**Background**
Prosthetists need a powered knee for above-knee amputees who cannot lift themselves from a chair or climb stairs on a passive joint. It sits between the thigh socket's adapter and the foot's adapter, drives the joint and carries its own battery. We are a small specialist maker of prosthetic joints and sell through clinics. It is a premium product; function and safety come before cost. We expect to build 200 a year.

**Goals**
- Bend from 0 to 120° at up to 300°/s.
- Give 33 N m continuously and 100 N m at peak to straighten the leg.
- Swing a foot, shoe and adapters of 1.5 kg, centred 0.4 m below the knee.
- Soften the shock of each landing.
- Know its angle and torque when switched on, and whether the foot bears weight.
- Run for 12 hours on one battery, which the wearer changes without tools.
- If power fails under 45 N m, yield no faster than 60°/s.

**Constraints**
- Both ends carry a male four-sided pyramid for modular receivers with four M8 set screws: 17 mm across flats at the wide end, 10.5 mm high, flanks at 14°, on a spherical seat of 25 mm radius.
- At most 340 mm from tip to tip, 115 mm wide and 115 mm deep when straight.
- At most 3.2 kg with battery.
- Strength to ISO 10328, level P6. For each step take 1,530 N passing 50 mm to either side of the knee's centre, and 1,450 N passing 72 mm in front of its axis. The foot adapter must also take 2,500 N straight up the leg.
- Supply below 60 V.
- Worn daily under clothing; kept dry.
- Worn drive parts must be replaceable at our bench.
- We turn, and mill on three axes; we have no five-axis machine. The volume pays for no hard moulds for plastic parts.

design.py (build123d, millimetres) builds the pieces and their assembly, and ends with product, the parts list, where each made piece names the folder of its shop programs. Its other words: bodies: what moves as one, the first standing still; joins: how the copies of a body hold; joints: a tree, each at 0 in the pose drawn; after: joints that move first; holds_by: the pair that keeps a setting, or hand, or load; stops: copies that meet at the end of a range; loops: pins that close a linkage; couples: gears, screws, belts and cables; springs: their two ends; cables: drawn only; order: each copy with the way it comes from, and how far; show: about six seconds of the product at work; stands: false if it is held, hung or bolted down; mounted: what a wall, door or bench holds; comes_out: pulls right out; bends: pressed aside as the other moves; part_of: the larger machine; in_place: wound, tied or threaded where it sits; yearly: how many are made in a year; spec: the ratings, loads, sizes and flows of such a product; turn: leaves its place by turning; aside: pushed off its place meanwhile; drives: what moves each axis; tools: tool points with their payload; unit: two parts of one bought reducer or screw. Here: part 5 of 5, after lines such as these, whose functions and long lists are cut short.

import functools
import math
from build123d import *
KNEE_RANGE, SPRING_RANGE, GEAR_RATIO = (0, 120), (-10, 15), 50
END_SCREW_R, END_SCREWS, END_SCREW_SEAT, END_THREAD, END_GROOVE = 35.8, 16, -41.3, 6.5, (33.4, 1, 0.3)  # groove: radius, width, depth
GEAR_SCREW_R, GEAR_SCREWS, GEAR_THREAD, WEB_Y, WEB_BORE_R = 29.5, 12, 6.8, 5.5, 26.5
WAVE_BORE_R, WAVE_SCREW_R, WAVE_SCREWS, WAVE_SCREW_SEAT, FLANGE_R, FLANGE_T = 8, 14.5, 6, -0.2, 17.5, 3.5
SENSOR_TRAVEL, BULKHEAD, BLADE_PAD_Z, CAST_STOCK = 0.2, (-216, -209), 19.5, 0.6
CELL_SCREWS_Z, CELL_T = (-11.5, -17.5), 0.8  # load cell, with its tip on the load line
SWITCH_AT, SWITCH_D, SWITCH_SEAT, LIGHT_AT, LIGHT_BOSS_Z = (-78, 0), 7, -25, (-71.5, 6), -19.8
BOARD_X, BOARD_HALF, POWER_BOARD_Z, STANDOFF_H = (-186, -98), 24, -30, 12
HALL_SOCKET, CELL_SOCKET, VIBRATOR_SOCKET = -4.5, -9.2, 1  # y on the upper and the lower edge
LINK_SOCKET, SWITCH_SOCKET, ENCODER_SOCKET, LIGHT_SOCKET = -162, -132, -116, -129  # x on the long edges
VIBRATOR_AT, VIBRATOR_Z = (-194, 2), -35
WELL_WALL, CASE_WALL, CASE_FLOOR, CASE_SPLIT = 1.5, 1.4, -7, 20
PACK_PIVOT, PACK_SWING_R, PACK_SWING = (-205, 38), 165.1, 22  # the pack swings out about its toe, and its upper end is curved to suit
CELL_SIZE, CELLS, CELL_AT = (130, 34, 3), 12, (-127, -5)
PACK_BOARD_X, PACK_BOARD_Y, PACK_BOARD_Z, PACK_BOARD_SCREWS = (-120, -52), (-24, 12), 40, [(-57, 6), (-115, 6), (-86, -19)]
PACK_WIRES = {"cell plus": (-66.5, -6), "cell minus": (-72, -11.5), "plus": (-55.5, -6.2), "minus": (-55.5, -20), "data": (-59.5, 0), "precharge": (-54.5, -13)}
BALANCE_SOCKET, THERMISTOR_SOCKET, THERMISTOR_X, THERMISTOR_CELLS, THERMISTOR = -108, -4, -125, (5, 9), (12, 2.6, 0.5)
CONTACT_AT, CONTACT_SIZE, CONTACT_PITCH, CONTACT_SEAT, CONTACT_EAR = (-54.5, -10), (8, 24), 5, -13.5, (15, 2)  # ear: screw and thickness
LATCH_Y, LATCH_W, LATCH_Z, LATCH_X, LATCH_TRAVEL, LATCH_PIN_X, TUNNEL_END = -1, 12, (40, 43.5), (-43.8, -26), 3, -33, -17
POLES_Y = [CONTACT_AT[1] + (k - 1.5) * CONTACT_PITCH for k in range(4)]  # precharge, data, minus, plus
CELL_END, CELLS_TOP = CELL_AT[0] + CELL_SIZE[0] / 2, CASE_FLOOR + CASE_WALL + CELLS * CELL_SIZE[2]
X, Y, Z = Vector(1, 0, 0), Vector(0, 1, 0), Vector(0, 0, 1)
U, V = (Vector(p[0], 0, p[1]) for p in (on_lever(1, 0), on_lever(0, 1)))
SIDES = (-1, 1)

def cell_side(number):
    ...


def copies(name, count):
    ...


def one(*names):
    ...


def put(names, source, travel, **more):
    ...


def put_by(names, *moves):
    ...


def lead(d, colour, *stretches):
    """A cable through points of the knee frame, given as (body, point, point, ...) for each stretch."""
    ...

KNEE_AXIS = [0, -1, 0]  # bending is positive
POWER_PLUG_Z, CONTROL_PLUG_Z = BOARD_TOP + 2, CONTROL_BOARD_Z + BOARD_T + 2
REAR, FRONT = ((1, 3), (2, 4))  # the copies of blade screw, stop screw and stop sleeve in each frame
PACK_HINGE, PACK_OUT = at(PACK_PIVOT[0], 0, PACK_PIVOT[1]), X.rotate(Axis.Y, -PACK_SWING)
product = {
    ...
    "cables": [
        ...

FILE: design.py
        *(lead(0.8, colour, ("shin", (SWITCH_AT[0], way, SWITCH_SEAT + 10), (-81, way - 3, -11.5), (-88, way - 20, -15), (-100, way - 29, -22), (SWITCH_SOCKET + 3 + way, way - 30, POWER_PLUG_Z),
                             (SWITCH_SOCKET + 0.6 * way, 1 - BOARD_HALF, POWER_PLUG_Z))) for way, colour in zip(SIDES, ("orange", "brown"))),
        *(lead(0.8, colour, ("shin", (LIGHT_AT[0] + 1.25 * way, LIGHT_AT[1], LIGHT_BOSS_Z + 5), (-75, 9 + way, -12), (-92, 24 + way, -11.2), (-112, 34 + way, -10.6), (LIGHT_SOCKET + 3 - way, 31 + way, CONTROL_PLUG_Z),
                             (LIGHT_SOCKET - 0.6 * way, BOARD_HALF - 1, CONTROL_PLUG_Z))) for way, colour in zip(SIDES, ("green", "black"))),
        *(lead(0.6, colour, ("shin", *((x, VIBRATOR_SOCKET + 0.6 * way, z) for x, z in ((VIBRATOR_AT[0], VIBRATOR_Z + 3), (VIBRATOR_AT[0], -20), (-190, CONTROL_PLUG_Z), (BOARD_X[0] + 1, CONTROL_PLUG_Z)))))
          for way, colour in zip(SIDES, ("red", "blue"))),
        lead(1.4, "grey", ("shin", (BULKHEAD[1] + CELL_T, -1, -6), (-205.5, -2.5, -8.5), (-202, -4.5, -12), (-196, CELL_SOCKET + 1, -13.8), (BOARD_X[0] + 1, CELL_SOCKET, CONTROL_PLUG_Z))),
        *(lead(d, colour, ("battery", (*PACK_WIRES[name], PACK_BOARD_Z), (*PACK_WIRES[name], PACK_BOARD_Z - 4), (CONTACT_AT[0], pole, 18), (CONTACT_AT[0], pole, CASE_FLOOR + 9)))
          for d, colour, name, pole in zip((2.2, 2.2, 1, 1), ("red", "black", "green", "orange"), ("plus", "minus", "data", "precharge"), POLES_Y[::-1])),
        lead(2.2, "red", ("battery", (CELL_END - 3, CELL_AT[1], CELLS_TOP), (CELL_END - 5, CELL_AT[1], CELLS_TOP + 5), (*PACK_WIRES["cell plus"], PACK_BOARD_Z))),
        lead(2.2, "black", ("battery", (CELL_END, -16, CASE_FLOOR + CASE_WALL + 2), (CELL_END + 1.7, -23, 4), (CELL_END - 2, -25.5, 20), (CELL_END - 8, -22, CELLS_TOP + 3.5), (*PACK_WIRES["cell minus"], PACK_BOARD_Z))),
        lead(1, "white", ("battery", (BALANCE_SOCKET, CELL_AT[1] - CELL_SIZE[1] / 2, 26), (BALANCE_SOCKET, -26.5, 29), (BALANCE_SOCKET, -27.8, 35), (BALANCE_SOCKET, PACK_BOARD_Y[0] + 1, PACK_BOARD_Z - 2))),
        *(lead(0.8, "yellow", ("battery", cell_side(number) - Y * THERMISTOR[2] + X * 4 * way, (THERMISTOR_X + 4 * way, -25.5, 26), (THERMISTOR_X + 3 * way, -24, CELLS_TOP + 4),
                               (THERMISTOR_X - 1 + way, THERMISTOR_SOCKET - 5, PACK_BOARD_Z - 2), (PACK_BOARD_X[0] + 1, THERMISTOR_SOCKET - 1.25 * way, PACK_BOARD_Z - 2)))
          for way, number in zip(SIDES, THERMISTOR_CELLS)),
    ],
    "order": [
        {"group": "rotor", "steps": [{"put": one("Rotor shaft")}, put("Rotor", -Y, 35), put("Wave generator", Y, 10), put(copies("Wave generator screw", WAVE_SCREWS), Y, 15)]},
        {"group": "end", "steps": [{"put": one("End ring")}, put(one("Rotor bearing outer ring", "Rotor bearing inner ring"), -Y, 12), put("End seal", Y, 12)]},
        {"group": "cheek", "steps": [{"put": one("Cheek")}, put("Cheek bush", -Y, 10)]},
        {"group": "journal", "steps": [{"put": one("Bearing cap")}, put(["@cheek"], -Y, 20), {"put": one("Clock spring coil", "Clock spring hub"), "in_place": "threaded"}]},
        {"group": "angle shaft", "steps": [{"put": one("Long sensor shaft")}, put("Encoder disc", Y, 5)]},
        {"group": "encoder", "steps": [{"put": one("Encoder board")}, put(copies("Optical head", 2), -Y, 5)]},
        {"group": "deflection shaft", "steps": [{"put": one("Short sensor shaft")}, *(put([f"Sensor bearing outer ring-{k}", f"Sensor bearing inner ring-{k}"], -Y, 22) for k in (2, 1))]},
        {"group": "output", "steps": [
            {"put": one("Output cover")}, put("Flexspline", -Y, 15), put("Backing plate", -Y, 30), put(copies("Cup dowel", 2), Y, 20), put(copies("Cup screw", 6), Y, 20), put("Lead sleeve", Y, 20),
            put(["@deflection shaft"], Y, 30),
            put(["@encoder"], -Y, 25), put_by(["Encoder disc-2"], -Y * 1.5, X * 11, -Y * 20), put_by(["@angle shaft"], X * 11, -Y * 20), put("Grease guard", -Y, 60), put(copies("Encoder board screw", 2), -Y, 25)]},
        {"group": "head", "steps": [
            {"put": one("Head")}, put(one("Output bearing outer ring", "Output bearing inner ring"), -Y, 22), put(["@output"], -Y, 28),
            put(one("Main bearing outer ring", "Main bearing inner ring"), -Y, 70), put("Lock ring", -Y, 60), put("Lever", Y, 15), put("Needle bearing", Y, 10), put(copies("Lever dowel", 2), Y, 15),
            put(copies("Lever screw", 6), Y, 15), put("Sensor arm", Y, 10), put(one("Sensor arm screw", "Sensor arm foot screw"), Y, 10), put("Lever cover", Y, 15),
            put(copies("Lever cover screw", 2), Y, 15), put("Strap", -Y, 65)]},
        {"group": "stack 1", "steps": [{"put": ["Spring rod-1"]}, put(["Spring stack-1"], U, 45)]},
        {"group": "stack 2", "steps": [{"put": ["Spring rod-2"]}, put(["Spring stack-2"], U, 45)]},
        {"group": "anchor", "steps": [{"put": one("Spring anchor")}, put(["Needle bearing-2"], Y, 12)]},
        {"group": "spring unit", "steps": [{"put": one("Spring carrier")}, put(["@stack 1"], -V, 20), put(["@stack 2"], V, 20), put(["@anchor"], U, 10), put(copies("Spring rod screw", 2), U, 25)]},
        {"group": "ground sensor", "steps": [
            {"put": one("Bottom pyramid")}, put("Shim", X, 10), put("Transfer block", X, 10), put(copies("Flexure blade", 2), X, 15), put(copies("Side block", 2), X, 15), put(copies("Blade spacer", 4), X, 15),
            put(copies("Flexure blade", 4)[2:], X, 10), put(copies("Block washer", 2), X, 10), put(copies("Block screw", 2), X, 20)]},
        {"group": "well", "steps": [{"put": one("Battery well")}, put("Ejector spring", Z, 40), put_by("Floor pad", X * 3, Z * 20), put(["Floor pad-2"], Z, 40)]},
        {"group": "latch", "steps": [{"put": one("Latch guide")}, put("Latch spring", -X, 22), put("Battery latch", -X, 15), put("Latch pin", Z, 12)]},
        {"group": "front", "steps": [
            {"put": one("Front frame")}, put(["@latch"], -Z, 55), put(copies("Latch guide screw", 2), Z, 15), put("Strap pin", Z, 20), put(copies("Head dowel", 4), -Z, 40),
            put(copies("Cheek dowel", 2), -Z, 25), put(copies("Bumper", 2), X, 10)]},
        {"group": "rear", "steps": [
            {"put": one("Rear frame")}, put(copies("Frame dowel", 2), Z, 10), put(["Bumper-3"], X, 15), put("Power switch", -Z, 25), put("Switch nut", Z, 25), put("Status light", Z, 30),
            put(["@ground sensor"], Z, 35), put([f"Blade screw-{k}" for k in REAR], -X, 25), put_by([f"Stop sleeve-{k}" for k in REAR], X * 9, Z * 40), put("Stop plate", Z, 40),
            put([f"Stop screw-{k}" for k in REAR], -X, 30), put("Load cell", X, 10), put(copies("Load cell screw", 2), X, 15), put("Vibrator", Z, 40),
            put("Braking resistor", Z, 45), put("Resistor screw", Z, 45), put("Thermal pad", Z, 40), put(one("Power board", "Contact plug"), Z, 35), put(copies("Standoff", 4), Z, 40),
            put(copies("Contact plug screw", 2), Z, 20)]},
        {"group": "button board", "steps": [{"put": one("Battery board")}, put("Test button", Z, 5)]},
        {"group": "lid", "steps": [{"put": one("Battery lid")}, put(copies("Light pipe", 5), Z, 12), put(["@button board"], -Z, 55), put(copies("Battery board screw", 3), -Z, 30),
                                   put(copies("Cell pad", 2), -Z, 45)]},
        {"group": "battery", "steps": [{"put": one("Battery case")}, put("Wear plate", -Z, 10), put("Contact socket", Z, 30), *(put([copy], Z, 40) for copy in copies("Cell", CELLS)),
                                       put_by(copies("Cell thermistor", 2), -Y * 2, Z * 30), put(["@lid"], Z, 35), put(copies("Battery case screw", 4), -Z, 15)]},
        {"put": one("Housing")}, put("Top shim", X, 10), put("Top pyramid", X, 12), put("Top set screw", -Z, 25),
        put("Circular spline", -Y, 45), put(["@head"], Y, 65), put(copies("Gear screw", GEAR_SCREWS), -Y, 55),
        # The gear centres the rotor, and the housing's bore guides the stator over it.
        put(["@rotor"], -Y, 50), put([*one("Stator", "Hall board"), *copies("Winding", 2)], -Y, 40), put(["@end"], -Y, 15), put(copies("End ring screw", END_SCREWS), -Y, 10),
        {"put": one("Lead potting"), "in_place": "poured"}, put("Shaft circlip", -Y, 10), put(["@journal"], -Y, 20), put([*copies("Bearing cap screw", 3), "Sensor shaft screw-1"], -Y, 15),
        put("Cable cover", -Y, 10), put(copies("Cable cover screw", 2), -Y, 10),
        # The rear frame slides up under the strap's tail, which springs aside, and is hooked onto the head's plate; all leads are plugged in while it lies open.
        put_by(["@rear"], -Z * 8, -X * 95), put("Cable clip", Z, 25), put("Cable clip screw", Z, 25), put_by("Control board", Z * 12, -X * 8, Z * 30), put(["@well"], Z, 50), put(copies("Well screw", 4), Z, 45),
        # A setting strip in the unit's gap holds it to length until both pins are in. Its handle stands through the well's slot across the battery's pocket, so no pack goes in while it is there.
        # Once the frames are screwed shut, the shin is pressed against the spring and the strip is drawn out through the lid's window.
        put_by(["@spring unit"], U * 2, V * 50), put("Lever pin", Y, 20), put(["@front"], Z, 80), put("Head screw", Z, 35), put("Anchor pin", Y, 35), put_by("Anchor pin clip", Z * 11, -Y * 5, Z * 45),
        put([*copies("Foot frame screw", 2), "Top frame screw-1"], -Z, 45), put([f"Blade screw-{k}" for k in FRONT], -X, 25),
        put_by([f"Stop sleeve-{k}" for k in FRONT], X * 16, Z * 30), put_by(["Stop plate-2"], X * 10, Z * 30), put([f"Stop screw-{k}" for k in FRONT], -X, 30),
        put("Strap screw", -Z, 25), put("Strap block", -Z, 20), put("Strap block screw", -Z, 25),
        put("Screw plug", Z, 10), put("Lever cap", Y, 15), put("Motor cap", -Y, 15), put("Knee pad", Z, 15),
        {**put_by(["@battery"], PACK_OUT * 6, Z * 70), "turn": {"at": PACK_HINGE, "axis": KNEE_AXIS, "angle": PACK_SWING}, "aside": {"Battery latch-1": [LATCH_TRAVEL, 0, 0]}},
    ],
    "show": [{"move": {"knee": 5, "spring": 12, "ground sensor": SENSOR_TRAVEL}, "seconds": 0.6}, {"move": {"knee": 5, "spring": 0, "ground sensor": 0}, "seconds": 0.5},
             {"move": {"knee": 62}, "seconds": 0.8}, {"move": {"knee": 0}, "seconds": 0.8}, {"move": {"knee": KNEE_RANGE[1]}, "seconds": 1.7}, {"move": {"knee": 0}, "seconds": 1.7}],
    "stands": False,
    "mounted": ["Top pyramid-1"],
    "spec": {"grams": 3600, "size": [306, 100, 102], "volts": 50.4, "run_hours": 12,
             "loads": [{"on": "Bottom pyramid-1", "newtons": 2500, "way": [1, 0, 0]}, {"joint": "spring", "newton_metres": 100}]},  # ISO 10328, level P6
}
